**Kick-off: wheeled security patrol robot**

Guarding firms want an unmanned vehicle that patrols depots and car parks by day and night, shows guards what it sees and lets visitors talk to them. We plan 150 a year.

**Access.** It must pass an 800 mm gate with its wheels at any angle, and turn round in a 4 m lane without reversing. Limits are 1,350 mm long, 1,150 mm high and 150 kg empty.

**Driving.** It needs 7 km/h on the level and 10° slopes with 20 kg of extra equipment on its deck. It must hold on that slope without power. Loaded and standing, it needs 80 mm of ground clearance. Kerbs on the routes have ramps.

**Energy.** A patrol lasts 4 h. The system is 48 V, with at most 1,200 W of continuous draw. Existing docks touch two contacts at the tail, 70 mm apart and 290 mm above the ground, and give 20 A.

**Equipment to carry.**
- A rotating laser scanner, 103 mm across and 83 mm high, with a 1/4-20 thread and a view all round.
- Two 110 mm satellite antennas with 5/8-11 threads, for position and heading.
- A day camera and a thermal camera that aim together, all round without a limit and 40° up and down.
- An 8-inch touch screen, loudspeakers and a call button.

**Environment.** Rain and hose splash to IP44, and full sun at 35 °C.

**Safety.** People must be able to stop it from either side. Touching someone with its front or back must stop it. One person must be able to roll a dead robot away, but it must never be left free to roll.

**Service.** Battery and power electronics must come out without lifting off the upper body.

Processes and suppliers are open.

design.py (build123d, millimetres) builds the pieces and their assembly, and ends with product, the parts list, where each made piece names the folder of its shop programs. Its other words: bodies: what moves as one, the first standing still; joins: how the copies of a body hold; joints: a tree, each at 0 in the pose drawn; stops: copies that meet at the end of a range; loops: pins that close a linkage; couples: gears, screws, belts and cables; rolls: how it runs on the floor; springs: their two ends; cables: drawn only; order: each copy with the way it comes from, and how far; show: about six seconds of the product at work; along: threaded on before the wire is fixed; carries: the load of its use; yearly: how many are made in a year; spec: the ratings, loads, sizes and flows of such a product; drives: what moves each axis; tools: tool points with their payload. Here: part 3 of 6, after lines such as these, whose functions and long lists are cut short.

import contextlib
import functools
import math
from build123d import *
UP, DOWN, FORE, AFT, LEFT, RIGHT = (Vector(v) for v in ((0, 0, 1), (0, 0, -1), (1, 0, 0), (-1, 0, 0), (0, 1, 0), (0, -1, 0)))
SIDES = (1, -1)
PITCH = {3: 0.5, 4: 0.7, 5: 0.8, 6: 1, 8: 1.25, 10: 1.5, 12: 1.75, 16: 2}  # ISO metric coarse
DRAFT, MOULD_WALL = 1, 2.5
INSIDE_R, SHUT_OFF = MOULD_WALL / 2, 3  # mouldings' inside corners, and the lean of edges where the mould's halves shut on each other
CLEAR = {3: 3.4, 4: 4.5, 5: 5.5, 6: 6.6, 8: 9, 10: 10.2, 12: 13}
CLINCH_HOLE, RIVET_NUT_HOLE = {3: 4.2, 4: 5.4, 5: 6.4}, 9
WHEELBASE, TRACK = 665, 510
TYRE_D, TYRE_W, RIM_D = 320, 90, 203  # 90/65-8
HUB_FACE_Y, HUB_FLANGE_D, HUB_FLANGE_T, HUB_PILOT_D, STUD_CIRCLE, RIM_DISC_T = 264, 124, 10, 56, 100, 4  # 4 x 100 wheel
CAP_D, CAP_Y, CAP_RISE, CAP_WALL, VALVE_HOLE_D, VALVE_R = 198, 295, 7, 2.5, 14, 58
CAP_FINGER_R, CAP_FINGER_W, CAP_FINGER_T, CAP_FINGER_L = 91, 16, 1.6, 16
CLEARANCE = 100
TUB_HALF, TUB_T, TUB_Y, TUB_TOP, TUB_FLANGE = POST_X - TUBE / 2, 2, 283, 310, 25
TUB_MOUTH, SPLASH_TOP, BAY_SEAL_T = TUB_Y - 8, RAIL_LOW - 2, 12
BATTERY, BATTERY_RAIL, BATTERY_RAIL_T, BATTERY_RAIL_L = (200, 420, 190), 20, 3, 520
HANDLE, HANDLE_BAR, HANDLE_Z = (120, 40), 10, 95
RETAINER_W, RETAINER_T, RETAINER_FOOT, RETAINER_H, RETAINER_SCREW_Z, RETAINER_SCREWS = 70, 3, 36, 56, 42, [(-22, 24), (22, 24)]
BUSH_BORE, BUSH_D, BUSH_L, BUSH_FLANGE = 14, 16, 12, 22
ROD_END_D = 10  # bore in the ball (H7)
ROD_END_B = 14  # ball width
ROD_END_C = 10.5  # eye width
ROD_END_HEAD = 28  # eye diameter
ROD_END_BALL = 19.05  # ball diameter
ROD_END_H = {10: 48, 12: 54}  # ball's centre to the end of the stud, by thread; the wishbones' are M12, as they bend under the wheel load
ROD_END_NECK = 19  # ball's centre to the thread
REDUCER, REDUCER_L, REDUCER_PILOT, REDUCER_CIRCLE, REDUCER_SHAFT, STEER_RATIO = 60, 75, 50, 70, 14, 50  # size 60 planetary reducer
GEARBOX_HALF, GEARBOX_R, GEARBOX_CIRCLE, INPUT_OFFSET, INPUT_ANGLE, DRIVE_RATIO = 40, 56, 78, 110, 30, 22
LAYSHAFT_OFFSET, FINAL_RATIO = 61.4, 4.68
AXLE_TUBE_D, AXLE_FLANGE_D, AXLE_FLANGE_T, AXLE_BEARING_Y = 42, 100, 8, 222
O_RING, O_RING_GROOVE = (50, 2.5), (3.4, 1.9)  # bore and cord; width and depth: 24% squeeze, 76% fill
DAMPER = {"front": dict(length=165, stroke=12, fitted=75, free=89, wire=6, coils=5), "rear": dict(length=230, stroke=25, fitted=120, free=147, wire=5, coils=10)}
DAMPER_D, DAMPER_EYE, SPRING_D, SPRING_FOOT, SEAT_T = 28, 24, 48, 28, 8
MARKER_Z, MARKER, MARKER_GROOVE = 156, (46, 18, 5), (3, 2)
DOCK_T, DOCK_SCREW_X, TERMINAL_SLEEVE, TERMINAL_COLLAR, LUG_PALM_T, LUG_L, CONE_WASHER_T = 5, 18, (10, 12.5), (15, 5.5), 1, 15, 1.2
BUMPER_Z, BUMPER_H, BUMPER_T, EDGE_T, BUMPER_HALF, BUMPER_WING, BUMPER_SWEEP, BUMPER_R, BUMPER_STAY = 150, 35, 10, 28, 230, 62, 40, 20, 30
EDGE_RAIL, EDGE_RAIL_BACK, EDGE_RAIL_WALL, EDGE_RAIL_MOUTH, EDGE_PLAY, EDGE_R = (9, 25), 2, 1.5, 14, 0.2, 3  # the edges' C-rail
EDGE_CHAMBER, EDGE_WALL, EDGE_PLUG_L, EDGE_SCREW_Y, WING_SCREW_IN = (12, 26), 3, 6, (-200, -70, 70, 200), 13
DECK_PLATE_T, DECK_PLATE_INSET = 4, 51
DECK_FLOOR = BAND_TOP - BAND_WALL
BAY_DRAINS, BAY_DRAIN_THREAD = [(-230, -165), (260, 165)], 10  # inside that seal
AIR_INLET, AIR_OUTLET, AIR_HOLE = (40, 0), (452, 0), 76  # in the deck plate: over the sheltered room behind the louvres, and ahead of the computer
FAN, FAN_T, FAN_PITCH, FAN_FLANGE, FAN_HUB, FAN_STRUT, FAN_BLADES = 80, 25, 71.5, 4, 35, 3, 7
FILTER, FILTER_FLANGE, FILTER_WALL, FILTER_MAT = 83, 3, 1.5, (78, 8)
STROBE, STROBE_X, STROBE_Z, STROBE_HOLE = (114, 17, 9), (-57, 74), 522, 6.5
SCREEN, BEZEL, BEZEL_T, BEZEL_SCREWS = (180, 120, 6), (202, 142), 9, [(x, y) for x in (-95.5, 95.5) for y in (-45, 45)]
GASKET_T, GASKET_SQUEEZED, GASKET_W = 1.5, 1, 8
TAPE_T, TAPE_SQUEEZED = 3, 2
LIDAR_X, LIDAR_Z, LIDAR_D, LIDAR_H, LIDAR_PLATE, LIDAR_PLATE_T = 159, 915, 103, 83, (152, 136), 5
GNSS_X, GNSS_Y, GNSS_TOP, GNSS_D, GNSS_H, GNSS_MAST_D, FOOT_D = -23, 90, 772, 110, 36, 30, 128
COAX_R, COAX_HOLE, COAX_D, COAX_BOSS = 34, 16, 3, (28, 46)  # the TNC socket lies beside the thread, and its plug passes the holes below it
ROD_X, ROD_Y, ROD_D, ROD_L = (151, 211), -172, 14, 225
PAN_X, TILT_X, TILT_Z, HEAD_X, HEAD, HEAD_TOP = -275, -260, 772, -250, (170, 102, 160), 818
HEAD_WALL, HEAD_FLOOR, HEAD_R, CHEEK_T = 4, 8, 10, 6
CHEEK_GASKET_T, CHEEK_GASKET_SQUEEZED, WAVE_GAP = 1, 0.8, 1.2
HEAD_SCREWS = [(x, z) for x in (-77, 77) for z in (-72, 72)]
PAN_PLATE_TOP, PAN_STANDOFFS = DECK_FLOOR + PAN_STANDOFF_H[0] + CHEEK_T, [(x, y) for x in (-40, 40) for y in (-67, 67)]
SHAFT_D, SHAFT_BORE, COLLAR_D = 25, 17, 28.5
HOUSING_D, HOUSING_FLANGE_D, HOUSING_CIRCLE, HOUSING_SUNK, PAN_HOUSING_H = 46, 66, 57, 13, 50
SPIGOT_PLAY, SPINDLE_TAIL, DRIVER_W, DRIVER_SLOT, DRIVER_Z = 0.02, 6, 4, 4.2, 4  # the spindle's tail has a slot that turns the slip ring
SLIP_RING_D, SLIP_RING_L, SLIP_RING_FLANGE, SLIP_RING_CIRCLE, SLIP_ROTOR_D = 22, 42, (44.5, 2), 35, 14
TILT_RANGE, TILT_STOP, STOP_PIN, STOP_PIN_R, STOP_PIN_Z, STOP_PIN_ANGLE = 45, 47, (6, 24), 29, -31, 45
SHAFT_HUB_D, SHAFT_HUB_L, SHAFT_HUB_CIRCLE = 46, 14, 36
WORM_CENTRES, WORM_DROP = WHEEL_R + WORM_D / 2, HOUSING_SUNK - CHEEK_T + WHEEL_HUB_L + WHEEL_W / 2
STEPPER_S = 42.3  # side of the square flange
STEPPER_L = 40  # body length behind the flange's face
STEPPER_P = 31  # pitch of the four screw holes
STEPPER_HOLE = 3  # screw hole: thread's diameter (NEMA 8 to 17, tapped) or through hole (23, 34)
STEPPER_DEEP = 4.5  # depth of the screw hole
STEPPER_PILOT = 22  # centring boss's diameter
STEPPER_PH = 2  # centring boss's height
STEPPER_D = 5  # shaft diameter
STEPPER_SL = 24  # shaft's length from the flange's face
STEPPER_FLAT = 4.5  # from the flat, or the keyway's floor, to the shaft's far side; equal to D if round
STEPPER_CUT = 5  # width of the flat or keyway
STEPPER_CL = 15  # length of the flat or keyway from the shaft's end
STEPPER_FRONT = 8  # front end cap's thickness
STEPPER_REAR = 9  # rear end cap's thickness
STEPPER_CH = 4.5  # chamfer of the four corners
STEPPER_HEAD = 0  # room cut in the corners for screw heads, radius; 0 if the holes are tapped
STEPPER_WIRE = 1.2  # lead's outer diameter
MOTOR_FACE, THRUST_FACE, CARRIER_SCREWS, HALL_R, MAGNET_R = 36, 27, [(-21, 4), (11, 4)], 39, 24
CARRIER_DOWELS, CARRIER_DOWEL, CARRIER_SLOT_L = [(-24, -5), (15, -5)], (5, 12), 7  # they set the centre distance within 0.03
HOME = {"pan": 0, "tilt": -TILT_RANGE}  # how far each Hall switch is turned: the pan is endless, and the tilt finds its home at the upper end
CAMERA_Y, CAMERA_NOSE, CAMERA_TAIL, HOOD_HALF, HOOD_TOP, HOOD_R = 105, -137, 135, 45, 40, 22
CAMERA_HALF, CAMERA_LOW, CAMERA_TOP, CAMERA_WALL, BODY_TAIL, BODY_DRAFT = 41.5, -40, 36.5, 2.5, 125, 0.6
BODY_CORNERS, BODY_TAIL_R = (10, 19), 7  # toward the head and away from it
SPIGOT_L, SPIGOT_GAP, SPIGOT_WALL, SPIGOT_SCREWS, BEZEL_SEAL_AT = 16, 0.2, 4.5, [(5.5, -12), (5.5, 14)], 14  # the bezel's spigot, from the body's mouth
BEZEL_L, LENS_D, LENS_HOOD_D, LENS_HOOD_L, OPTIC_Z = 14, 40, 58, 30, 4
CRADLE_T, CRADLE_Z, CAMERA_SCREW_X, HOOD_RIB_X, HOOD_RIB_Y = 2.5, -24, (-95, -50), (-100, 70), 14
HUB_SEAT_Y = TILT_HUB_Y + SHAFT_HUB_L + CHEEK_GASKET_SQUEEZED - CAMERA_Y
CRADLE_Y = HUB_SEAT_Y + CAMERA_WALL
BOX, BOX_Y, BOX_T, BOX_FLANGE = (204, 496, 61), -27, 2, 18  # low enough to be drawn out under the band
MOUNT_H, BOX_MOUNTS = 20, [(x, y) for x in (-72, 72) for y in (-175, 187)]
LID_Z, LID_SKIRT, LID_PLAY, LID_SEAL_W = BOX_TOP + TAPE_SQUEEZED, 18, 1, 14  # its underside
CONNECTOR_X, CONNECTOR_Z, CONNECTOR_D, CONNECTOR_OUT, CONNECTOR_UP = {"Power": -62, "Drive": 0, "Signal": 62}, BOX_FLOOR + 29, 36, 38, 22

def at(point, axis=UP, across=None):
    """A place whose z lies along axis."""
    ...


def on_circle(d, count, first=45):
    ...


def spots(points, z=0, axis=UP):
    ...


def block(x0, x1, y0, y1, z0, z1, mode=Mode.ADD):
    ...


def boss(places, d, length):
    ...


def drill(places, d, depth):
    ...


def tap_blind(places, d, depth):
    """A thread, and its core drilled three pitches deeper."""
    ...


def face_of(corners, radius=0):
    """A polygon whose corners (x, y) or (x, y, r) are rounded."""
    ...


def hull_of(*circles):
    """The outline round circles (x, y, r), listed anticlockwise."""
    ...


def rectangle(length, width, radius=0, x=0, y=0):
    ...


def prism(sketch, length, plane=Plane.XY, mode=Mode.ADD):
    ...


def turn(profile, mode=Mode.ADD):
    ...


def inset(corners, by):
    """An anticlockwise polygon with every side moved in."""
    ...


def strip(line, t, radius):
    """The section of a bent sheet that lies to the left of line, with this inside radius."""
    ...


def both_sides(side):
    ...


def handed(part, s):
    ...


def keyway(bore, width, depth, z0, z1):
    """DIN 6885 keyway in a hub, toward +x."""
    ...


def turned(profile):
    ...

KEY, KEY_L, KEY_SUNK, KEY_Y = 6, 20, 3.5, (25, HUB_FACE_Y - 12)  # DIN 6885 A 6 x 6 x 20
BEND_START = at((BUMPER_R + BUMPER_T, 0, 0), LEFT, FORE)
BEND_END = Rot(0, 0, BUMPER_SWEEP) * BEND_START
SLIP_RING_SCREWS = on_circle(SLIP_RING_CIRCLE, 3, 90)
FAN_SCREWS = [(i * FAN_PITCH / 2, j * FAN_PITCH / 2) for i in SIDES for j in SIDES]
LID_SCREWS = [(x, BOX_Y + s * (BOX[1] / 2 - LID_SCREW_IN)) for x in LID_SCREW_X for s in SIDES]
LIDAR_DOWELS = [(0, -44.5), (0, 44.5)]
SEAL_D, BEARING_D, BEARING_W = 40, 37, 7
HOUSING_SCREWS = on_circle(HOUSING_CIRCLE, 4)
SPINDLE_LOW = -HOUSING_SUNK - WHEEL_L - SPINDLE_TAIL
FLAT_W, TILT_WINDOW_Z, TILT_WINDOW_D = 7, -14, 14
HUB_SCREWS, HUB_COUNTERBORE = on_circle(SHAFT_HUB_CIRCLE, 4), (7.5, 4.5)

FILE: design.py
DRIVE_SCREWS, DRIVE_DOWELS = ([(x, -WORM_CENTRES - y) for x, y in points] for points in (CARRIER_SCREWS, CARRIER_DOWELS))
HALL_PLACE = {axis: Rot(0, 0, angle) * at((-HALL_R, 0, -CHEEK_T), DOWN, FORE) for axis, angle in HOME.items()}
STOP_PIN_SPREAD = TILT_STOP + math.degrees(math.asin(STOP_PIN[0] / STOP_PIN_R))
TILT_STOPS = [on_circle(2 * STOP_PIN_R, 1, STOP_PIN_ANGLE - s * STOP_PIN_SPREAD)[0] for s in SIDES]


def shaft_holes(drive=None):
    """The housing's seat and the dowels' holes are finished in one set-up."""
    drill(spots([(0, 0)]), HOUSING_D, CHEEK_T)
    drill(spots(HOUSING_SCREWS), 4, CHEEK_T)
    if drive:
        drill(spots(DRIVE_SCREWS), CLEAR[4], CHEEK_T)
        drill(spots(DRIVE_DOWELS), CARRIER_DOWEL[0], CHEEK_T)
        drill([HALL_PLACE[drive]], 3, CHEEK_T)
    else:
        drill(spots(TILT_STOPS), STOP_PIN[0], CHEEK_T)


def make_pan_plate():
    with BuildPart() as plate:
        prism(rectangle(100, 152, 8), CHEEK_T, Plane.XY.offset(-CHEEK_T))
        shaft_holes("pan")
        drill(spots(PAN_STANDOFFS), CLEAR[4], CHEEK_T)
    return plate.part


def make_cheek(driven):
    """A side of the head, seen from outside, about the tilt axis; the left one carries the drive, the right one the stops."""
    x, y = (TILT_X - HEAD_X) * (1 if driven else -1), HEAD_TOP - HEAD[2] / 2 - TILT_Z
    with BuildPart() as cheek:
        prism(rectangle(HEAD[0], HEAD[2], HEAD_R, x, y), CHEEK_T, Plane.XY.offset(-CHEEK_T))
        shaft_holes("tilt" if driven else None)
        drill(spots([(x + u, y + v) for u, v in HEAD_SCREWS]), CLEAR[4], CHEEK_T)
    return cheek.part


HEAD_L = HEAD[1] - 2 * (CHEEK_T + CHEEK_GASKET_SQUEEZED)
HEAD_OUTLINE = [(i * HEAD[0] / 2, j * HEAD[2] / 2, HEAD_R) for i, j in ((-1, -1), (1, -1), (1, 1), (-1, 1))]
HEAD_ROOM_SIDE = [(HEAD[0] / 2 - 14, HEAD_FLOOR - HEAD[2] / 2), (HEAD[0] / 2 - 14, 14 - HEAD[2] / 2), (HEAD[0] / 2 - HEAD_WALL, 18 - HEAD[2] / 2), (HEAD[0] / 2 - HEAD_WALL, HEAD[2] / 2 - 18), (HEAD[0] / 2 - 14, HEAD[2] / 2 - 14), (HEAD[0] / 2 - 18, HEAD[2] / 2 - HEAD_WALL)]
HEAD_ROOM = [(x, y, 2) for x, y in HEAD_ROOM_SIDE] + [(-x, y, 2) for x, y in HEAD_ROOM_SIDE[::-1]]


def make_head_shell():
    """A length of hollow section with a screw land in each corner."""
    floor = lambda x, z: at((PAN_X - HEAD_X + x, -HEAD[2] / 2, HEAD_L / 2 + z), RIGHT)
    with BuildPart() as shell:
        prism(face_of(HEAD_OUTLINE), HEAD_L)
        prism(face_of(HEAD_ROOM), HEAD_L, mode=Mode.SUBTRACT)
        tap_blind(spots(HEAD_SCREWS, HEAD_L) + spots(HEAD_SCREWS, 0, DOWN), 4, 12)
        drill([floor(0, 0)], SHAFT_BORE + 1, HEAD_FLOOR)
        drill([floor(*p) for p in HUB_SCREWS], 4, HEAD_FLOOR)
    return shell.part


def make_cheek_gasket():
    with BuildPart() as gasket:
        prism(face_of(HEAD_OUTLINE), CHEEK_GASKET_T)
        prism(face_of(HEAD_ROOM), CHEEK_GASKET_T, mode=Mode.SUBTRACT)
        drill(spots(HEAD_SCREWS, CHEEK_GASKET_T), CLEAR[4], CHEEK_GASKET_T)
    return gasket.part


# Camera housings: the origin lies on the tilt axis, the lens looks along -x, and the left one has the head toward -y.


def make_cradle(s):
    with BuildPart() as cradle:
        prism(strip([(CRADLE_Y, 25), (CRADLE_Y, CRADLE_Z - CRADLE_T), (18, CRADLE_Z - CRADLE_T)], CRADLE_T, CRADLE_T), 130, Plane.YZ.offset(-105))
        prism(face_of([(-111, -8), (-50, -8, 6), (-24, 26), (-111, 26)]), 6, Plane.XZ.offset(-CRADLE_Y - 4), Mode.SUBTRACT)
        drill([at((0, CRADLE_Y, 0), RIGHT)], SHAFT_BORE + 1, CRADLE_T)
        drill([at((x, CRADLE_Y, z), RIGHT) for x, z in HUB_SCREWS], CLINCH_HOLE[4], CRADLE_T)
        drill(spots([(x, 0) for x in CAMERA_SCREW_X], CRADLE_Z), CLEAR[4], CRADLE_T)
    return handed(cradle.part, s)


SEAM_Z = -8
HOOD_SEAM = Plane(origin=(0, 0, SEAM_Z), z_dir=(0.07, 0, 1))
CAMERA_FACE, PORT_R = CAMERA_NOSE + BEZEL_L, SHAFT_HUB_D / 2 + 0.5
HOOD_MOUTH = Plane(Pos(CAMERA_FACE, 0, SEAM_Z) * Rot(0, SHUT_OFF, 0) * Plane.YZ.location)  # the hood's front edge leans back from the bezel
# The body is drawn from its mould along a line that leans by the draft, so that the wall under the hub stays square to the tilt axis.
BODY_PLANE = Plane(Pos(CAMERA_FACE - 2, HUB_SEAT_Y) * Rot(0, 0, -BODY_DRAFT) * Plane.YZ.location)
BODY_SCREWS = [at((CAMERA_FACE + x, y, CAMERA_LOW), DOWN) for x, y in SPIGOT_SCREWS]


def body_section(wall, along=0):
    """The body's outline this far from its plane, less wall."""
    by, wide, (near, far) = wall + along * math.tan(math.radians(BODY_DRAFT)), CAMERA_HALF - HUB_SEAT_Y, BODY_CORNERS
    corners = inset([(0, CAMERA_LOW), (wide, CAMERA_LOW), (wide, CAMERA_TOP), (0, CAMERA_TOP)], by)
    return face_of([(*corner, r - by) for corner, r in zip(corners, (near, far, far, near))])


def body_form(wall=0):
    """A drafted bar with rounded edges and a rounded tail; with wall, the room inside it."""
    with BuildPart() as form:
        extrude(BODY_PLANE * body_section(wall), BODY_TAIL - wall - BODY_PLANE.origin.X, taper=BODY_DRAFT)
        fillet(form.faces().sort_by(Axis.X)[-1].edges(), BODY_TAIL_R - wall)
        split(bisect_by=Plane.YZ.offset(CAMERA_FACE))
    return form.part


def hood_form(wall=0):
    """The upper half of a wider bar, drafted from the seam."""
    nose, behind = CAMERA_NOSE, 20
    grow = behind * math.tan(math.radians(DRAFT))
    with BuildPart() as form:
        plan = rectangle(CAMERA_TAIL - wall - nose + 2 * grow, 2 * (HOOD_HALF - wall + grow), x=(CAMERA_TAIL - wall + nose) / 2)
        extrude(Plane.XY.offset(SEAM_Z - behind) * plan, HOOD_TOP - SEAM_Z + behind - wall, taper=DRAFT)
        sharp = form.faces().sort_by(Axis.X)[0].edges() + form.faces().sort_by(Axis.Z)[0].edges()
        fillet([edge for edge in form.edges() if edge not in sharp], HOOD_R - wall)
        split(bisect_by=HOOD_MOUTH)
    return form.part


def hub_port(length=10):
    """The hood's notch round the tilt hub."""
    with BuildPart() as port:
        prism(hull_of((0, 0, PORT_R), (0, -30, PORT_R + 30 * math.sin(math.radians(SHUT_OFF)))), length, Plane.XZ.offset(HOOD_HALF - 8))
    return port.part


def make_camera_body(s):
    """A seamless case: the bezel shuts its mouth on an O-ring, and the hub its port on a gasket."""
    with BuildPart() as body:
        add(body_form())
        add(body_form(CAMERA_WALL), mode=Mode.SUBTRACT)
        drill([at((0, HUB_SEAT_Y, 0), RIGHT)], SHAFT_BORE + 1, CAMERA_WALL)
        drill([at((x, HUB_SEAT_Y, z), RIGHT) for x, z in HUB_SCREWS], CLEAR[4], CAMERA_WALL)
        drill(BODY_SCREWS, 3.8, CAMERA_WALL + 1)
    return handed(body.part, s)


def make_camera_hood(s):
    """A sun shield, bonded on the body by two ribs: rain that gets under it runs off the closed body."""
    with BuildPart() as hood:
        add(hood_form())
        add(hood_form(CAMERA_WALL), mode=Mode.SUBTRACT)
        split(bisect_by=HOOD_SEAM)
        add(hub_port(), mode=Mode.SUBTRACT)
        for e in SIDES:
            block(*HOOD_RIB_X, e * HOOD_RIB_Y, e * (HOOD_RIB_Y + 1.5), CAMERA_TOP - 3, HOOD_TOP - CAMERA_WALL)
        add(body_form(), mode=Mode.SUBTRACT)
    return handed(hood.part, s)

def make_camera_bezel(s):
    """The front cap. Two screws hold its spigot in the body, outside the O-ring."""
    (wide, deep), end = O_RING_GROOVE, CAMERA_FACE + SPIGOT_L
    with BuildPart() as bezel:
        add(body_form(CAMERA_WALL + SPIGOT_GAP))
        split(bisect_by=Plane.YZ.offset(end), keep=Keep.BOTTOM)
        prism(body_section(0) - body_section(CAMERA_WALL + deep, BEZEL_SEAL_AT), wide, BODY_PLANE.offset(BEZEL_SEAL_AT - wide / 2), Mode.SUBTRACT)
        prism(rectangle(2 * HOOD_HALF - 2, HOOD_TOP - CAMERA_LOW + 2, 20, y=-1), BEZEL_L, Plane.YZ.offset(CAMERA_NOSE))
        prism(body_section(CAMERA_WALL + SPIGOT_WALL), BEZEL_L + SPIGOT_L, Plane.YZ.offset(CAMERA_NOSE + 6).shift_origin((CAMERA_NOSE + 6, HUB_SEAT_Y, 0)), Mode.SUBTRACT)
        for x, y in SPIGOT_SCREWS:
            block(CAMERA_NOSE + 6, CAMERA_FACE + x + 4, y - 4, y + 4, CAMERA_LOW + 6, CAMERA_LOW + 13)
        drill(BODY_SCREWS, 2.7, 11)
        drill([at((CAMERA_NOSE, 0, OPTIC_Z), AFT)], LENS_D + 6.4, 3)
        drill([at((CAMERA_NOSE, 0, OPTIC_Z), AFT)], LENS_D, 6)
    return handed(bezel.part, s)


def make_bezel_seal():
    """An O-ring as it lies in the bezel's groove."""
    path = (BODY_PLANE.offset(BEZEL_SEAL_AT) * body_section(CAMERA_WALL + O_RING_GROOVE[1] / 2, BEZEL_SEAL_AT)).wire()
    with BuildPart() as seal:
        with BuildSketch(Plane(path @ 0, z_dir=path % 0)):
            Circle(O_RING[1] / 2)
        sweep(path=path)
    return seal.part


LENS_HOOD = [(LENS_D / 2 - 2, 0), (LENS_D / 2 + 3, 0, 0.3), (LENS_D / 2 + 3, 13), (LENS_HOOD_D / 2, 17), (LENS_HOOD_D / 2, LENS_HOOD_L + 3, 1), (LENS_HOOD_D / 2 - 3, LENS_HOOD_L + 3), (LENS_D / 2 - 2, 12)]


def make_lens_hood():
    return turned(LENS_HOOD)


# Standard parts

CAP_HEAD = {3: (5.5, 2.5), 4: (7, 3), 5: (8.5, 4), 6: (10, 5), 8: (13, 6), 10: (16, 8), 12: (18, 10)}  # diameter, key
BUTTON_HEAD = {3: (5.7, 1.65, 2), 4: (7.6, 2.2, 2.5), 5: (9.5, 2.75, 3), 6: (10.5, 3.23, 4)}  # diameter, height, key
JAM_NUT = {10: (16, 5), 12: (18, 6)}  # across flats, height
NUT = {4: (7, 3.2, 5), 5: (8, 4.7, 6.2), 10: (16, 8.4, 11.4), 16: (24, 14.8, 19.6)}  # across flats, height, height with a nylon ring
BEARINGS = {"6004": (20, 42, 12), "6204": (20, 47, 14), "6805": (SHAFT_D, BEARING_D, BEARING_W), "626": (6, 19, 6)}


def hexagon(af):
    return face_of(on_circle(af / math.cos(math.pi / 6), 6, 0))


def ring(bore, d, high, low=0):
    return turned([(bore / 2, low), (d / 2, low), (d / 2, high), (bore / 2, high)])


def socket_screw(d, length, head, top, key):
    with BuildPart() as screw:
        turn([(0, -length), (d / 2, -length, 0.1 * d), (d / 2, 0), *head, (0, top)])
        prism(hexagon(key), -0.55 * top, Plane.XY.offset(top), Mode.SUBTRACT)
    return screw.part


def make_cap_screw(d, length):
    across, key = CAP_HEAD[d]
    return socket_screw(d, length, [(across / 2, 0), (across / 2, d, 0.1 * d)], d, key)


def make_button_screw(d, length):
    across, high, key = BUTTON_HEAD[d]
    return socket_screw(d, length, [(across / 2, 0), (across / 2, 0.15 * high), (0.38 * across, 0.66 * high), (0.27 * across, high)], high, key)


def make_tapping_screw(d, length):
    return turned([(0, -length), (0.35, -length), (d / 2, 2.8 - length), (d / 2, 0), (3.3, 0), (3.3, 2.9, 1.1), (0, 2.9)])


def make_set_screw(d, length):
    with BuildPart() as screw:
        turn([(0, -length), (d / 2, -length, 0.12 * d), (d / 2, 0), (0, 0)])
        prism(hexagon(d / 2), -2, mode=Mode.SUBTRACT)
    return screw.part


def nut_form(d, af, high):
    prism(hexagon(af), high)
    turn([(d / 2, 0), (af / 2, 0), (0.6 * af, 0.08 * af), (0.6 * af, high - 0.08 * af), (af / 2, high), (d / 2, high)], Mode.INTERSECT)


def make_nut(d, af, high, locked=0):
    with BuildPart() as nut:
        nut_form(d, af, high)
        if locked:
            turn([(d / 2, high), (0.47 * af, high), (0.47 * af, locked, 0.07 * af), (d / 2, locked)])
    return nut.part


def make_clinch_nut(d):
    across, high = {3: (6.3, 1.5), 4: (7.9, 2), 5: (8.7, 2)}[d]
    return turned([(d / 2, -0.9), (CLINCH_HOLE[d] / 2, -0.9), (CLINCH_HOLE[d] / 2, 0), (across / 2, 0), (across / 2, high), (d / 2, high)])


def make_rivet_nut():
    return turned([(3, -14), (4.45, -14, 0.4), (4.45, 0), (6.5, 0), (6.5, 1.5), (3.6, 1.5), (3.6, -7.5), (3, -7.5)])


def make_hex_bolt(d, length):
    with BuildPart() as bolt:
        nut_form(0, NUT[d][0], 0.64 * d)
        turn([(0, -length), (d / 2, -length, 0.6), (d / 2, 0), (0, 0)])
    return bolt.part


def make_bearing_ring(name, inner):
    bore, d, wide = BEARINGS[name]
    land = bore / 2 + 0.16 * (d - bore)
    race = lambda r, play: [(r, wide / 3 - play), (land - 0.6 - play, wide / 3 - play), (land - 0.6 - play, 2 * wide / 3 + play), (r, 2 * wide / 3 + play)]
    if inner:
        return turned([(bore / 2, 0), (land, 0), *race(land, 0.02), (land, wide), (bore / 2, wide)])
    return turned([(d / 2, 0), (land + 0.3, 0), *race(land + 0.3, 0), (land + 0.3, wide), (d / 2, wide)])


def make_seal(bore):
    return turned([(bore / 2, 0), (bore / 2 + 2, 0), (bore / 2 + 2, 5), (SEAL_D / 2 - 1.5, 5), (SEAL_D / 2 - 1.5, 0), (SEAL_D / 2, 0, 0.5), (SEAL_D / 2, 7), (bore / 2, 7)])


def make_o_ring(bore, cord):
    with BuildPart() as o_ring:
        Torus((bore + cord) / 2, cord / 2)
    return o_ring.part


def make_circlip():
    with BuildPart() as clip:
        add(ring(42.5, 49.5, 1.75))
        block(0, 26, -4, 4, 0, 2, Mode.SUBTRACT)
    return clip.part


def make_key():
    with BuildPart() as key:
        with BuildSketch():
            SlotOverall(KEY_L, KEY)
        extrude(amount=KEY)
    return key.part


def make_dowel(d, length):
    return turned([(0, 0), (d / 2, 0, d / 10), (d / 2, length, d / 10), (0, length)])


def make_bush():
    return turned([(BUSH_BORE / 2, 1 - BUSH_L), (BUSH_D / 2, 1 - BUSH_L, 0.4), (BUSH_D / 2, 0), (BUSH_FLANGE / 2, 0), (BUSH_FLANGE / 2, 1), (BUSH_BORE / 2, 1)])


def make_standoff(d, af, length, stud=0):
    with BuildPart() as standoff:
        prism(hexagon(af), length)
        drill([at((0, 0, length))] + [at((0, 0, 0), DOWN)] * (not stud), d, min(10, length - 1))
        if stud:
            boss([at((0, 0, 0), DOWN)], d, stud)
    return standoff.part


LUG_BARREL = at((LUG_L, 0, 2.8), FORE)


def make_cable_lug():
    """DIN 46234, 5-6."""
    with BuildPart() as lug:
        prism(hull_of((0, 0, 5), (LUG_L - 5, 0, 2)), LUG_PALM_T)
        boss([LUG_BARREL * Pos(0, 0, -6)], 5.5, 6)
        drill([LUG_BARREL], 3.6, 5)
        drill(spots([(0, 0)], LUG_PALM_T), 5.3, LUG_PALM_T)
    return lug.part


def make_grommet(t, hole=40, bore=32):
    r, lip = hole / 2, hole / 2 + min(2, hole / 8)
    return turned([(bore / 2, -2), (lip, -2, 0.8), (lip, 0), (r, 0), (r, t), (lip, t), (lip, t + 2, 0.8), (bore / 2, t + 2)])


def make_gasket():
    with BuildPart() as gasket:
        prism(rectangle(*SCREEN[:2]), GASKET_T)
        prism(rectangle(SCREEN[0] - 2 * GASKET_W, SCREEN[1] - 2 * GASKET_W), GASKET_T, mode=Mode.SUBTRACT)
    return gasket.part


def make_membrane_grommet(t, centre, z):
    """A closed grommet in a sheet whose underside lies at z; its skin is pierced for each cable."""
    skin = t + 2
    with BuildPart() as grommet:
        add(make_grommet(t))
        boss(spots([(0, 0)], t), 34, 2)
        for point, d in cables_through(centre, z + skin):
            drill(spots([(point.X - centre[0], point.Y - centre[1])], skin), d + 0.2, 2)
    return grommet.part


def make_foam_strip(plan, corner, t):
    """Foam tape laid round the inside of this plan."""
    with BuildPart() as tape:
        prism(face_of(plan, corner), t)
        prism(face_of(inset(plan, GASKET_W), corner - GASKET_W), t, mode=Mode.SUBTRACT)
    return tape.part


def make_lid_seal():
    with BuildPart() as tape:
        prism(rectangle(*BOX[:2], y=BOX_Y), TAPE_T)
        prism(rectangle(BOX[0] - 2 * LID_SEAL_W, BOX[1] - 2 * LID_SEAL_W, y=BOX_Y), TAPE_T, mode=Mode.SUBTRACT)
        drill(spots(LID_SCREWS, TAPE_T), CLEAR[4], TAPE_T)
    return tape.part


def make_bay_seal():
    """On each side panel; the edges of tub and cover press a third into it."""
    with BuildPart() as seal:
        prism(rectangle(2 * TUB_HALF, TUB_TOP - CLEARANCE), BAY_SEAL_T)
    return seal.part


def make_spring_washer():
    r, t = COLLAR_D / 2 + 0.25, 0.4
    bow = WAVE_GAP + 0.3 - t
    with BuildPart() as washer:
        with BuildSketch(Plane.XZ):
            with BuildLine():
                for z in (0, t):
                    ThreePointArc((-r, z + bow), (0, z), (r, z + bow))
                for x in (-r, r):
                    Line((x, bow), (x, bow + t))
            make_face()
        extrude(amount=r, both=True)
        add(ring(SHAFT_D + 0.2, 2 * r - 0.1, 2), mode=Mode.INTERSECT)
    return washer.part


def make_window_bush():
    r = TILT_WINDOW_D / 2
    return turned([(r - 1, -5), (r, -5), (r, 0), (r + 1.5, 0), (r + 1.5, 1), (r - 1, 1, 0.5)])


def make_strobe_pad():
    """Seals a lamp against the shell; it is drawn as sold, and sits squeezed."""
    with BuildPart() as pad:
        prism(rectangle(*STROBE[:2], 5), GASKET_T)
        drill(spots([(0, 0)], GASKET_T), STROBE_HOLE, GASKET_T)
    return pad.part


def make_rubber_mount():
    with BuildPart() as mount:
        boss(spots([(0, 0)]), 20, MOUNT_H)
        drill([at((0, 0, MOUNT_H)), at((0, 0, 0), DOWN)], 6, 7)
    return mount.part


def eye(z, d):
    """A spherical eye whose bore runs along y."""
    boss([at((0, -ROD_END_C / 2, z), LEFT)], d, ROD_END_C)
    with Locations((0, 0, z)):
        Sphere(ROD_END_BALL / 2 + 0.03, rotation=(90, 0, 0), mode=Mode.SUBTRACT)


def make_rod_end_body(d):
    root, pitch, end = (ROD_END_BALL + ROD_END_HEAD) / 4, PITCH[d], ROD_END_H[d]
    with BuildPart() as body:
        with Locations(Location((0, 0, 0), (90, 0, 0))):
            Cylinder(ROD_END_HEAD / 2, ROD_END_C)
        fillet(body.edges().filter_by(GeomType.CIRCLE), ROD_END_C * 0.15)
        with BuildSketch(Plane.XZ):  # half of the neck and stud, turned about z
            with BuildLine():
                Polyline((0, -root), (d * 0.58, -root), (d * 0.56, -ROD_END_HEAD / 2 - pitch), (d / 2, -ROD_END_NECK), (d / 2, pitch - end), (d / 2 - pitch * 0.7, -end), (0, -end), close=True)
            make_face()
        revolve(axis=Axis.Z)
        with Locations(Location((0, ROD_END_C / 2, 0), (90, 0, 0)), Location((0, -ROD_END_C / 2, 0), (90, 0, 0))):
            Cylinder(ROD_END_BALL * 0.35 + ROD_END_HEAD * 0.15, ROD_END_C * 0.1, mode=Mode.SUBTRACT)  # the race lies a little below the eye's faces
        Sphere(ROD_END_BALL / 2 + 0.03, mode=Mode.SUBTRACT)
    return body.part


def make_rod_end_ball():
    with BuildPart() as ball:
        Sphere(ROD_END_BALL / 2)
        Box(ROD_END_BALL, ROD_END_B, ROD_END_BALL, mode=Mode.INTERSECT)
        with Locations(Location((0, 0, 0), (90, 0, 0))):
            Cylinder(ROD_END_D / 2, ROD_END_B, mode=Mode.SUBTRACT)
    return ball.part


# Bought units


def make_damper_rod(end):
    piston = SPRING_FOOT + 14 + 2 * DAMPER[end]["stroke"]
    with BuildPart() as rod:
        turn([(0, 10), (5, 10), (5, SPRING_FOOT - 4), (SPRING_D / 2, SPRING_FOOT - 4), (SPRING_D / 2, SPRING_FOOT), (17.5, SPRING_FOOT), (17.5, SPRING_FOOT + 3), (5, SPRING_FOOT + 3), (5, piston), (10.95, piston), (10.95, piston + 8), (0, piston + 8)])
        eye(0, DAMPER_EYE)
    return rod.part


def make_damper_body(end):
    """The piston meets the ends of its chamber at full bump and droop."""
    length, stroke = DAMPER[end]["length"], DAMPER[end]["stroke"]
    low = SPRING_FOOT + 8 + stroke
    top = low + 14 + 2 * stroke
    with BuildPart() as body:
        turn([(5.05, low), (DAMPER_D / 2, low, 1), (DAMPER_D / 2, length - 20, 2), (5, length - 20), (5, length - 10), (0, length - 10), (0, top), (11, top), (11, low + 6), (5.05, low + 6)])
        eye(length, DAMPER_EYE)
    return body.part


TYRE_MID = TRACK / 2 - HUB_FACE_Y
RIM_OUT = CAP_Y - HUB_FACE_Y
RIM_IN = 2 * TYRE_MID - RIM_OUT


def make_rim():
    seat, lip = RIM_D / 2, CAP_FINGER_R
    with BuildPart() as rim:
        turn([(HUB_PILOT_D / 2 + 0.1, 0), (68, 0), (seat - 3, -14), (seat - 3, RIM_IN), (seat + 6, RIM_IN), (seat + 6, RIM_IN + 3), (seat, RIM_IN + 3), (seat, RIM_OUT - 3), (seat + 6, RIM_OUT - 3), (seat + 6, RIM_OUT),
              (lip, RIM_OUT, 0.8), (lip, RIM_OUT - CAP_FINGER_L + 5), (lip + 2, RIM_OUT - CAP_FINGER_L + 5), (lip + 2, RIM_OUT - 3), (seat - 3, RIM_OUT - 3), (seat - 3, -9.6), (69, RIM_DISC_T), (HUB_PILOT_D / 2 + 0.1, RIM_DISC_T)])
        drill(spots(on_circle(STUD_CIRCLE, 4), RIM_DISC_T), 10.5, RIM_DISC_T)
        boss(spots([(VALVE_R, 0)], RIM_DISC_T), 8, RIM_OUT + CAP_RISE - RIM_DISC_T - 2)
    return rim.part


def make_tyre():
    seat, r, half, bead = RIM_D / 2, TYRE_D / 2, TYRE_W / 2, RIM_OUT - 3 - TYRE_MID
    side = [(seat, bead - 7, 0), (seat, bead, 0), (seat + 6.2, bead, 0), (seat + 8, half, 5), (r, half, 36)]
    inner = [(r - 9, half - 7, 28), (seat + 14, half - 7, 4)]
    across = lambda points: [(x, -z, radius) for x, z, radius in points[::-1]]
    with BuildPart() as tyre:
        revolve(Plane.XZ * Pos(0, TYRE_MID) * face_of(side + across(side) + across(inner) + inner), Axis.Z)
        for z in (-8, 8):
            turn([(r - 3, TYRE_MID + z - 1.5), (r + 1, TYRE_MID + z - 1.5), (r + 1, TYRE_MID + z + 1.5), (r - 3, TYRE_MID + z + 1.5)], Mode.SUBTRACT)
    return tyre.part


SERVO = {"drive": dict(flange=80, pilot=70, circle=90, screw=5, shaft=19, key=6, length=115), "steering": dict(flange=60, pilot=50, circle=70, screw=4, shaft=14, key=5, length=78)}
ENCODER_L = 24


def shaft_key(d, key, z0, z1):
    block(0, d / 2 + 0.4 * key, -key / 2, key / 2, z0, z1)


def make_servo(kind):
    """Flange on z = 0, the case above it, the power socket toward +y."""
    size = SERVO[kind]
    r, length = size["flange"] / 2, size["length"]
    with BuildPart() as case:
        prism(rectangle(2 * r, 2 * r, 5), 10)
        boss(spots([(0, 0)], -3), size["pilot"], 3)
        boss(spots([(0, 0)]), 2 * r - 2, length)
        block(-11, 11, r - 8, r + 10, length - 34, length - 8)
        drill(spots(on_circle(size["circle"], 4), 10), CLEAR[size["screw"]], 10)
        drill(spots([(0, 0)], length - 12), r + 1, length - 26)
        drill(spots([(0, 0)], length), size["shaft"] + 0.1, length + 3)
    return case.part


def make_servo_rotor(kind):
    size = SERVO[kind]
    with BuildPart() as rotor:
        boss(spots([(0, 0)], -30), size["shaft"], size["length"] + 29.5)
        boss(spots([(0, 0)], 14.2), size["flange"] / 2, size["length"] - 26.4)
        shaft_key(size["shaft"], size["key"], -28, -8)
    return rotor.part


def make_servo_encoder(kind):
    size = SERVO[kind]
    r, z = size["flange"] / 2 - 3, size["length"]
    with BuildPart() as cover:
        turn([(0, z), (r, z), (r, z + ENCODER_L, 4), (0, z + ENCODER_L)])
        block(-8, 8, r - 6, r + 9, z + 4, z + 18)
    return cover.part


def input_sleeve(kind, top, length):
    """A reducer's input, which takes the motor's keyed shaft from z = top."""
    size = SERVO[kind]
    boss(spots([(0, 0)], top - length), size["shaft"] + 11, length - 4)
    boss(spots([(0, 0)], top - 40), size["shaft"] + 19, 6)
    drill(spots([(0, 0)], top), size["shaft"], 31)
    keyway(size["shaft"], size["key"], 0.45 * size["key"], top - 31, top)


BRAKE_D, BRAKE_L, BRAKE_SCREWS = 103, 49.8, on_circle(90, 3, 90)
GEARBOX_SCREWS = [at((x - INPUT_OFFSET, y, s * GEARBOX_HALF), UP * s) for s, points in ((1, on_circle(90, 4)), (-1, BRAKE_SCREWS)) for x, y in points]
TUBE_SCREWS = [at((x, y, s * GEARBOX_HALF), UP * s) for s in SIDES for x, y in on_circle(GEARBOX_CIRCLE, 4)]


def make_gearbox():
    """The axle runs along z through the origin; the motor sits on the upper face, toward -x."""
    with BuildPart() as case:
        prism(hull_of((0, 0, GEARBOX_R), (-INPUT_OFFSET, 0, GEARBOX_R)), 2 * GEARBOX_HALF, Plane.XY.offset(-GEARBOX_HALF))
        fillet(case.edges().group_by(Axis.Z)[0] + case.edges().group_by(Axis.Z)[-1], 3)
        drill([at((0, 0, s * GEARBOX_HALF), UP * s) for s in SIDES], AXLE_TUBE_D + 0.05, 5.2)
        drill(spots([(0, 0)], GEARBOX_HALF), 34.1, 2 * GEARBOX_HALF)
        drill(spots([(0, 0)], 12.1), 101.2, 24.2)
        drill(spots([(-INPUT_OFFSET, 0)], GEARBOX_HALF), SERVO["drive"]["pilot"] + 0.05, 3.2)
        drill(spots([(-INPUT_OFFSET, 0)], GEARBOX_HALF), 30.1, 2 * GEARBOX_HALF)
        drill(spots([(-INPUT_OFFSET, 0)], 6.1), 38.2, 6.2)
        for z, d, deep in ((30.1, 12.1, 60.2), (12.1, 21.8, 26), (-12.9, 80.2, 11.2)):
            drill(spots([(-LAYSHAFT_OFFSET, 0)], z), d, deep)
        drill(TUBE_SCREWS, 8, 15)
        drill(GEARBOX_SCREWS, 5, 13)
    return case.part


def make_gearbox_input():
    with BuildPart() as shaft:
        input_sleeve("drive", GEARBOX_HALF, GEARBOX_HALF)
        boss(spots([(0, 0)], -GEARBOX_HALF), 17, GEARBOX_HALF)
        boss(spots([(0, 0)], -GEARBOX_HALF - 30), 19, 32)
        shaft_key(19, 6, -GEARBOX_HALF - 28, -GEARBOX_HALF - 8)
    return shaft.part


def make_gearbox_layshaft():
    return turned([(0, -30), (6, -30), (6, -24), (40, -24), (40, -13), (10.8, -13), (10.8, 12), (6, 12), (6, 30), (0, 30)])


def make_gearbox_output():
    with BuildPart() as side:
        turn([(0, 0.1), (50.5, 0.1), (50.5, 12), (17, 12), (17, GEARBOX_HALF - 5.5), (10, GEARBOX_HALF - 5.5), (10, 9), (0, 9)])
        block(0, 12.8, -KEY / 2, KEY / 2, 13, GEARBOX_HALF, Mode.SUBTRACT)
    return side.part


LEVER_TURN, LEVER_THROW, LEVER_L, YOKE_R, YOKE_W = Rot(0, 0, 40), 10, 112, BRAKE_D / 2 + 2, 10
LEVER_PLACE = LEVER_TURN * Pos(0, 0, 30)
RELEASE_SWITCH, RELEASE_SWITCH_SCREWS, SWITCH_PLATE_T = (26, 40, 14), [(0, -14), (0, 14)], 2
RELEASE_SWITCH_PLACE = LEVER_TURN * Pos(73, 0, BRAKE_L)  # on the brake; its face lies 1.8 from the lever at rest, and 14 from the lever pulled


def make_brake():
    """A sealing band shuts its air gap; two pins and two lugs carry and stop the release lever."""
    r = BRAKE_D / 2
    with BuildPart() as brake:
        turn([(15.5, 0), (r, 0), (r, BRAKE_L, 1), (0, BRAKE_L), (0, 32), (15.5, 32), (15.5, 14.2), (r - 1.5, 14.2), (r - 1.5, 7), (15.5, 7)])
        boss(spots([(-x, y) for x, y in BRAKE_SCREWS]), 9, 15)
        boss([LEVER_PLACE * at((0, s * (r - 1), 0), LEFT * s) for s in SIDES], 6, 8)
        for angle, e in ((0, 1), (LEVER_THROW, -1)):
            with Locations(LEVER_PLACE * Rot(0, angle, 0) * Pos(r + 2, 0, e * (YOKE_W / 2 + 2))):
                Box(8, 8, 4)
        drill(spots([(-x, y) for x, y in BRAKE_SCREWS], BRAKE_L), 5.3, BRAKE_L)
    return brake.part


def make_brake_lever():
    """It points aft, under the tail panel. It has no latch: the brake's springs return it as soon as the hand lets go."""
    with BuildPart() as lever:
        add(ring(2 * YOKE_R, 2 * YOKE_R + 8, YOKE_W / 2, -YOKE_W / 2))
        block(-2 * YOKE_R, -YOKE_W / 2, -2 * YOKE_R, 2 * YOKE_R, -YOKE_W, YOKE_W, Mode.SUBTRACT)
        drill([at((0, 2 * YOKE_R, 0), LEFT)], 6.1, 4 * YOKE_R)
        boss([at((YOKE_R + 2, 0, 0), FORE)], 8, LEVER_L - YOKE_R - 10)
        boss([at((LEVER_L - 24, 0, 0), FORE)], 16, 24)
    return lever.part


def make_release_switch():
    """Its back lies on z = 0. It is closed only while it sees the lever at rest."""
    with BuildPart() as switch:
        prism(rectangle(*RELEASE_SWITCH[:2], 2), -RELEASE_SWITCH[2])
        drill(spots(RELEASE_SWITCH_SCREWS), 4, 8)
    return switch.part


def make_switch_plate():
    """It lies under two of the brake's screws, and holds the release switch over the lever."""
    first, last = [(-x, y) for x, y in BRAKE_SCREWS[1::-1]]
    ears = [tuple((RELEASE_SWITCH_PLACE * Pos(x, y)).position)[:2] for x, y in RELEASE_SWITCH_SCREWS]
    with BuildPart() as plate:
        prism(hull_of(*[(x, y, 8) for x, y in (first, *ears, last)]), SWITCH_PLATE_T)
        drill(spots([first, last], SWITCH_PLATE_T), CLEAR[5], SWITCH_PLATE_T)
        drill(spots(ears, SWITCH_PLATE_T), CLEAR[4], SWITCH_PLATE_T)
    return plate.part


def make_brake_disc():
    with BuildPart() as disc:
        turn([(9.5, 7.1), (39.5, 7.1), (39.5, 14.1), (15, 14.1), (15, 27), (9.5, 27)])
        keyway(19, 6, 2.8, 7, 27)
    return disc.part


def make_reducer():
    """Output face on z = 0; the motor's flange stands at 45 degrees to it."""
    with BuildPart() as case:
        prism(rectangle(REDUCER, REDUCER, 5), 8)
        boss(spots([(0, 0)], -3), REDUCER_PILOT, 3)
        boss(spots([(0, 0)]), REDUCER, REDUCER_L)
        prism(Rot(0, 0, 45) * rectangle(REDUCER, REDUCER, 5), 12, Plane.XY.offset(REDUCER_L - 12))
        drill(spots(on_circle(REDUCER_CIRCLE, 4), 8), CLEAR[5], 8)
        drill(spots(on_circle(REDUCER_CIRCLE, 4, 0), REDUCER_L), 4, 12)
        for z, d, deep in ((REDUCER_L, 50.05, 3.2), (REDUCER_L, 25.1, 42), (REDUCER_L - 33.9, 33.2, 7.2), (34, 46.2, 22.1), (12, REDUCER_SHAFT + 0.1, 15)):
            drill(spots([(0, 0)], z), d, deep)
    return case.part


def make_reducer_input():
    with BuildPart() as sun:
        input_sleeve("steering", REDUCER_L, 40.8)
    return sun.part


def make_reducer_output():
    with BuildPart() as carrier:
        boss(spots([(0, 0)], 12), 46, 21.9)
        boss(spots([(0, 0)], -30), REDUCER_SHAFT, 42)
        shaft_key(REDUCER_SHAFT, 5, -29, -12)
    return carrier.part


def make_angle_sensor():
    with BuildPart() as sensor:
        prism(rectangle(20, 40, 5), 3)
        boss(spots([(0, 0)]), 20, 20)
        drill(spots([(0, -15), (0, 15)], 3), CLEAR[4], 3)
    return sensor.part


def stepper_helper(top, tall):
    """A length of the body behind the flange, with room for the screw heads."""
    with BuildPart() as block:
        with Locations((0, 0, top - tall / 2)):
            Box(STEPPER_S, STEPPER_S, tall)
        chamfer(block.edges().filter_by(Axis.Z), STEPPER_CH)
        if STEPPER_HEAD:
            for a in (45, 135, 225, 315):
                with Locations(Location((0, 0, 0), (0, 0, a)) * Location((STEPPER_P * 0.7071, 0, top - tall / 2))):
                    Cylinder(STEPPER_HEAD, tall, mode=Mode.SUBTRACT)
                    Box(STEPPER_S, 2 * STEPPER_HEAD, tall, align=(Align.MIN, Align.CENTER, Align.CENTER), mode=Mode.SUBTRACT)
    return block.part


def make_stepper_caps():
    with BuildPart() as caps:
        with Locations((0, 0, -STEPPER_FRONT / 2)):
            Box(STEPPER_S, STEPPER_S, STEPPER_FRONT)
        chamfer(caps.edges().filter_by(Axis.Z), STEPPER_CH)
        with Locations((0, 0, STEPPER_PH / 2)):
            Cylinder(STEPPER_PILOT / 2, STEPPER_PH)
        with Locations((0, 0, STEPPER_PH)):
            Hole(STEPPER_D / 2 + 0.1, STEPPER_PH + STEPPER_FRONT - 1)
            CounterBoreHole(STEPPER_D / 2 + 0.1, STEPPER_D * 0.9, 0.6, STEPPER_PH + 1)  # shallow recess in front of the bearing
        with Locations(*[(x, y, 0) for x in (-STEPPER_P / 2, STEPPER_P / 2) for y in (-STEPPER_P / 2, STEPPER_P / 2)]):
            Hole(STEPPER_HOLE / 2, STEPPER_DEEP)
        add(stepper_helper(STEPPER_REAR - STEPPER_L, STEPPER_REAR))
        with Locations((0, -STEPPER_S / 2, STEPPER_REAR * 0.6 - STEPPER_L)):
            Box(4 * STEPPER_WIRE + 1.5, 4, STEPPER_WIRE + 1.5, mode=Mode.SUBTRACT)  # where the leads come out
        if not STEPPER_HEAD:
            with Locations(*[(x, y, -STEPPER_L + 0.6) for x in (-STEPPER_P / 2, STEPPER_P / 2) for y in (-STEPPER_P / 2, STEPPER_P / 2)]):
                Cylinder((STEPPER_S - STEPPER_P) / 4, 1.2, mode=Mode.SUBTRACT)  # the case screws' heads lie in these
    return caps.part


def make_stepper_stator():
    return stepper_helper(-STEPPER_FRONT, STEPPER_L - STEPPER_FRONT - STEPPER_REAR)


def make_stepper_shaft():
    low = 1.2 - STEPPER_FRONT
    with BuildPart() as shaft:
        with Locations((0, 0, (STEPPER_SL + low) / 2)):
            Cylinder(STEPPER_D / 2, STEPPER_SL - low)
        chamfer(shaft.edges().group_by(Axis.Z)[-1], 0.06 * STEPPER_D)
        if STEPPER_FLAT < STEPPER_D:
            with Locations((0, STEPPER_FLAT - STEPPER_D / 2, STEPPER_SL - STEPPER_CL / 2)):
                Box(STEPPER_CUT, STEPPER_D, STEPPER_CL, align=(Align.CENTER, Align.MIN, Align.CENTER), mode=Mode.SUBTRACT)
    return shaft.part


def make_stepper_leads():
    with BuildPart() as leads:
        with Locations(*[Location((k * STEPPER_WIRE * 1.05, -STEPPER_S / 2 - 5, STEPPER_REAR * 0.6 - STEPPER_L), (90, 0, 0)) for k in (-1.5, -0.5, 0.5, 1.5)]):
            Cylinder(STEPPER_WIRE / 2, 14)
    return leads.part


def make_hall_switch():
    with BuildPart() as switch:
        block(-5, 6, -5, 5, 0, 8)
        block(5, 15, -5, 5, 2, 8)
        block(5, 17, -5, 5, 8, 17)
        drill(spots([(0, 0)], 8), CLEAR[3], 8)
    return switch.part


def make_slip_ring():
    """Its flange lies on z = 0."""
    r, rotor, (flange, t) = SLIP_RING_D / 2, SLIP_ROTOR_D / 2 + 0.05, SLIP_RING_FLANGE
    with BuildPart() as stator:
        turn([(0, -SLIP_RING_L), (r, -SLIP_RING_L, 0.5), (r, 0), (flange / 2, 0), (flange / 2, t), (r, t), (r, 8), (rotor, 8), (rotor, 0), (rotor + 2, 0), (rotor + 2, 6 - SLIP_RING_L), (0, 6 - SLIP_RING_L)])
        drill(spots(SLIP_RING_SCREWS, t), CLEAR[4], t)
    return stator.part


DRIVER_LOW = PAN_PLATE_TOP + SPINDLE_LOW - DECK_FLOOR - 1
SLIP_ROTOR_TOP = DRIVER_LOW + 10


def make_slip_ring_rotor():
    """Its nose floats in the spindle's bore, and is turned by a lug in the spindle's slot."""
    r, nose, lug = SLIP_ROTOR_D / 2, SHAFT_BORE / 2 - 0.1, DRIVER_W / 2
    with BuildPart() as rotor:
        turn([(0, 6.05 - SLIP_RING_L), (r + 2, 6.05 - SLIP_RING_L), (r + 2, -0.05), (r, -0.05), (r, DRIVER_LOW), (nose, DRIVER_LOW), (nose, SLIP_ROTOR_TOP, 1), (0, SLIP_ROTOR_TOP)])
        block(0, SHAFT_D / 2, -lug, lug, DRIVER_LOW, DRIVER_LOW + DRIVER_Z + 0.5)
    return rotor.part


def make_camera(wide, high, long):
    """A camera block that stands on the cradle, its lens toward -x."""
    front = CAMERA_FACE + 1
    with BuildPart() as camera:
        block(front + 17, front + long, -wide / 2, wide / 2, CRADLE_Z, CRADLE_Z + high)
        boss([at((front, 0, OPTIC_Z), FORE)], LENS_D, 17)
        drill(spots([(x, 0) for x in CAMERA_SCREW_X], CRADLE_Z, DOWN), 4, 11)
    return camera.part


def make_lidar():
    r = LIDAR_D / 2
    with BuildPart() as lidar:
        turn([(0, 0), (r, 0), (r, 20), (r - 1.5, 20), (r - 1.5, LIDAR_H - 12), (r, LIDAR_H - 12), (r, LIDAR_H, 3), (0, LIDAR_H), (0, LIDAR_H - 10), (r - 4, LIDAR_H - 10), (r - 4, 24), (6.05, 24), (6.05, 14), (0, 14)])
        drill([at((0, 0, 0), DOWN)], 6.35, 9)
        drill([at((0, 0, 0), DOWN)], 2, 15)
        drill(spots(LIDAR_DOWELS, 0, DOWN), 4, 6)
    return lidar.part


def make_lidar_rotor():
    with BuildPart() as rotor:
        turn([(0, 14.1), (6, 14.1), (6, 24.2), (44, 24.2), (44, LIDAR_H - 10.2), (0, LIDAR_H - 10.2)])
        drill([at((44, y, 48), FORE) for y in (-14, 14)], 22, 8)
    return rotor.part


TNC_D, TNC_PITCH, TNC_Z, TNC_GRIP, TNC_PLUG_L = 11.11, 0.907, 6, 8, 28  # TNC: 7/16-28 UNEF


def make_tnc_plug():
    """The socket's end face lies on z = 0."""
    low = TNC_GRIP - TNC_PLUG_L
    return turned([(0, 0), (TNC_D / 2, 0), (TNC_D / 2, TNC_GRIP), (7.5, TNC_GRIP, 0.5), (7.5, -6, 0.5), (3.5, -6), (3.5, low), (0, low)])


def make_gnss_antenna():
    r = GNSS_D / 2
    with BuildPart() as antenna:
        revolve(Plane.XZ * face_of([(7.94, 0), (18, 0), (18, 16), (r, 21, 2), (r - 1, GNSS_H - 3, 6), (0, GNSS_H), (0, 18), (7.94, 18)]), Axis.Z)
        boss(spots([(COAX_R, 0)], TNC_Z), TNC_D, 16)
    return antenna.part


def make_rod_antenna():
    r = ROD_D / 2
    with BuildPart() as rod:
        revolve(Plane.XZ * face_of([(0, -14), (6, -14), (6, 0), (r + 1.5, 0), (r + 1.5, 26), (r, 30), (r, ROD_L, 5), (0, ROD_L)]), Axis.Z)
    return rod.part


def make_panel_part(head, rise, barrel, deep):
    """A round fitting whose collar seats on z = 0."""
    return turned([(0, -deep), (barrel / 2, -deep), (barrel / 2, 0), (head / 2, 0), (head / 2, rise, min(1, rise / 2)), (0, rise)])


def make_drain_plug():
    r = BAY_DRAIN_THREAD / 2
    with BuildPart() as plug:
        prism(hexagon(13), 6)
        boss([at((0, 0, 0), DOWN)], 2 * r, DECK_PLATE_T)
        drill(spots([(0, 0)], 6), 2 * r - 4, 6 + DECK_PLATE_T)
    return plug.part


def make_fan_frame():
    """The air leaves past the struts, toward -z."""
    with BuildPart() as frame:
        for z in (0, FAN_T - FAN_FLANGE):
            prism(rectangle(FAN, FAN, 3.5), FAN_FLANGE, Plane.XY.offset(z))
        boss(spots([(0, 0)]), FAN - 0.4, FAN_T)
        drill(spots([(0, 0)], FAN_T), AIR_HOLE, FAN_T)
        boss(spots([(0, 0)]), FAN_HUB, FAN_STRUT)
        for size in ((AIR_HOLE + 1, 4), (4, AIR_HOLE + 1)):
            prism(rectangle(*size), FAN_STRUT)
        drill(spots(FAN_SCREWS, FAN_T), 4.3, FAN_T)
    return frame.part


def make_fan_rotor():
    low, high = FAN_STRUT + 0.4, FAN_T - 0.5
    with BuildPart() as rotor:
        boss(spots([(0, 0)], low), FAN_HUB, high - low)
        for k in range(FAN_BLADES):
            with Locations(Rot(0, 0, k * 360 / FAN_BLADES) * Pos(AIR_HOLE / 4 + 4, 0, (low + high) / 2) * Rot(50, 0, 0)):
                Box(AIR_HOLE / 2 - 12, 20, 1)
    return rotor.part

def make_air_filter():
    """Its flange lies on z = 0; the guard snaps off for a new mat, and is drawn as one with it"""
    (d, t), wall = FILTER_MAT, FILTER_WALL
    with BuildPart() as frame:
        prism(rectangle(FILTER, FILTER, 5), FILTER_FLANGE)
        boss(spots([(0, 0)]), d + 2 * wall, t + 2 * wall)
        drill(spots([(0, 0)], t + wall), d, t)
        drill(spots([(0, 0)], t + 2 * wall), d - 4, t + 2 * wall)
        for k in range(-3, 4):
            prism(rectangle(wall, 2 * math.sqrt((d / 2) ** 2 - (10 * k) ** 2), x=10 * k), wall, Plane.XY.offset(t + wall))
        drill(spots(FAN_SCREWS, FILTER_FLANGE), CLEAR[4], FILTER_FLANGE)
    return frame.part


def make_stop_button():
    return turned([(0, -28), (8, -28), (8, 0), (10, 0), (10, 5), (5.05, 5), (5.05, -6), (0, -6)])


def make_stop_head():
    with BuildPart() as head:
        revolve(Plane.XZ * face_of([(0, -2), (5, -2), (5, 9), (15, 9), (15, 19, 5), (0, 22)]), Axis.Z)
    return head.part


def make_main_switch():
    with BuildPart() as switch:
        add(make_panel_part(44, 8, 22, 42))
        prism(rectangle(10, 40, 4), 22)
    return switch.part


def make_pad(size, radius):
    with BuildPart() as pad:
        prism(rectangle(*size[:2], radius), size[2])
        chamfer(pad.faces().sort_by(Axis.Z)[-1].edges(), min(radius / 2, 2))
    return pad.part


def make_side_marker():
    """Two cells, with a groove between them."""
    with BuildPart() as marker:
        add(make_pad(MARKER, 3))
        prism(rectangle(MARKER_GROOVE[0], MARKER[1]), -MARKER_GROOVE[1], Plane.XY.offset(MARKER[2]), Mode.SUBTRACT)
    return marker.part


def make_speaker():
    with BuildPart() as speaker:
        prism(rectangle(52, 52, 8), 2)
        turn([(0, 2), (24, 2), (17, 18), (20, 18), (20, 32), (0, 32)])
        turn([(0, 0), (21, 0), (6, 10), (0, 10)], Mode.SUBTRACT)
    return speaker.part


def rail_channel(play=0, floor=EDGE_RAIL_BACK):
    """The T-shaped room in the C-rail."""
    deep, half, mouth = EDGE_RAIL[0], EDGE_RAIL[1] / 2 - EDGE_RAIL_WALL - play, EDGE_RAIL_MOUTH / 2 - play
    return face_of(both_sides([(floor, half), (deep - EDGE_RAIL_WALL, half), (deep - EDGE_RAIL_WALL, mouth), (deep, mouth)]))


def make_edge_rail(length, screws, reliefs=()):
    """reliefs: where the tips of the bumper's own screws lie."""
    with BuildPart() as rail:
        prism(rectangle(*EDGE_RAIL, x=EDGE_RAIL[0] / 2), length)
        prism(rail_channel(), length, mode=Mode.SUBTRACT)
        drill([hole * Pos(0, 0, EDGE_RAIL_BACK) for hole in screws], CLEAR[4], EDGE_RAIL_BACK)
        for y in reliefs:
            drill([at((EDGE_RAIL_BACK, 0, length / 2 + y), FORE)], CLEAR[8], EDGE_RAIL_BACK)
    return rail.part


def edge_outline():
    return face_of([(0, -BUMPER_H / 2), (EDGE_T, -BUMPER_H / 2, EDGE_R), (EDGE_T, BUMPER_H / 2, EDGE_R), (0, BUMPER_H / 2)])


def edge_chamber():
    return rectangle(*EDGE_CHAMBER, EDGE_R, x=EDGE_T - EDGE_WALL - EDGE_CHAMBER[0] / 2)


def make_safety_edge(length, cap=0):
    """A straight length. Its foot slides into the rail, clear of the screws' heads, and two lips hide the rail."""
    with BuildPart() as edge:
        prism(edge_outline(), length)
        prism(rectangle(EDGE_RAIL[0], EDGE_RAIL[1] + 2 * EDGE_PLAY, x=EDGE_RAIL[0] / 2), length, mode=Mode.SUBTRACT)
        prism(rail_channel(EDGE_PLAY, EDGE_RAIL_BACK + BUTTON_HEAD[4][1] + 2 * EDGE_PLAY), length)
        prism(edge_chamber(), length - cap, mode=Mode.SUBTRACT)
    return edge.part


def make_edge_corner():
    """Moulded to the bend. Its two plugs carry both channels on, and pass a push on the corner to the strips on each side."""
    with BuildPart() as corner:
        revolve(Plane(BEND_START) * edge_outline(), Axis.Z, BUMPER_SWEEP)
        prism(edge_chamber(), -EDGE_PLUG_L, Plane(BEND_START))
        prism(edge_chamber(), EDGE_PLUG_L, Plane(BEND_END))
    return corner.part


def make_battery():
    with BuildPart() as battery:
        prism(rectangle(*BATTERY[:2], 6), BATTERY[2])
        block(-50, 50, BATTERY[1] / 2, BATTERY[1] / 2 + 12, BATTERY[2] - 45, BATTERY[2] - 15)
        handles = rectangle(HANDLE[0], BATTERY[1] + 2 * HANDLE[1], HANDLE_BAR + 4) - rectangle(HANDLE[0] - 2 * HANDLE_BAR, BATTERY[1] + 2 * (HANDLE[1] - HANDLE_BAR), 4)
        prism(handles, HANDLE_BAR + 4, Plane.XY.offset(HANDLE_Z))
        drill([at((0, s * BATTERY[1] / 2, RETAINER_SCREW_Z - BATTERY_RAIL_T), LEFT * s) for s in SIDES], 6, 12)
    return battery.part


SOCKET_BACK, SOCKET_FLANGE, SOCKET_NOSE = 10, 3, 15


def make_box_socket():
    """Its flange seals on z = 0; the nut runs on its back, and the plug's ring on its nose."""
    r = CONNECTOR_D / 2
    return turned([(0, -SOCKET_BACK), (r, -SOCKET_BACK, 0.8), (r, 0), (r + 5, 0), (r + 5, SOCKET_FLANGE), (r, SOCKET_FLANGE), (r, SOCKET_NOSE, 0.8), (0, SOCKET_NOSE)])


def make_box_plug():
    """With an angled hood; its cables leave toward +x."""
    r = CONNECTOR_D / 2
    with BuildPart() as plug:
        turn([(r, SOCKET_FLANGE + 1), (r + 3, SOCKET_FLANGE + 1, 0.8), (r + 3, SOCKET_NOSE + 4, 0.8), (r - 3, SOCKET_NOSE + 4), (r - 3, CONNECTOR_OUT), (0, CONNECTOR_OUT), (0, SOCKET_NOSE), (r, SOCKET_NOSE)])
        boss([at((-r, 0, CONNECTOR_OUT), FORE)], CONNECTOR_D, r + CONNECTOR_UP)
    return plug.part


TERMINAL_H = 13
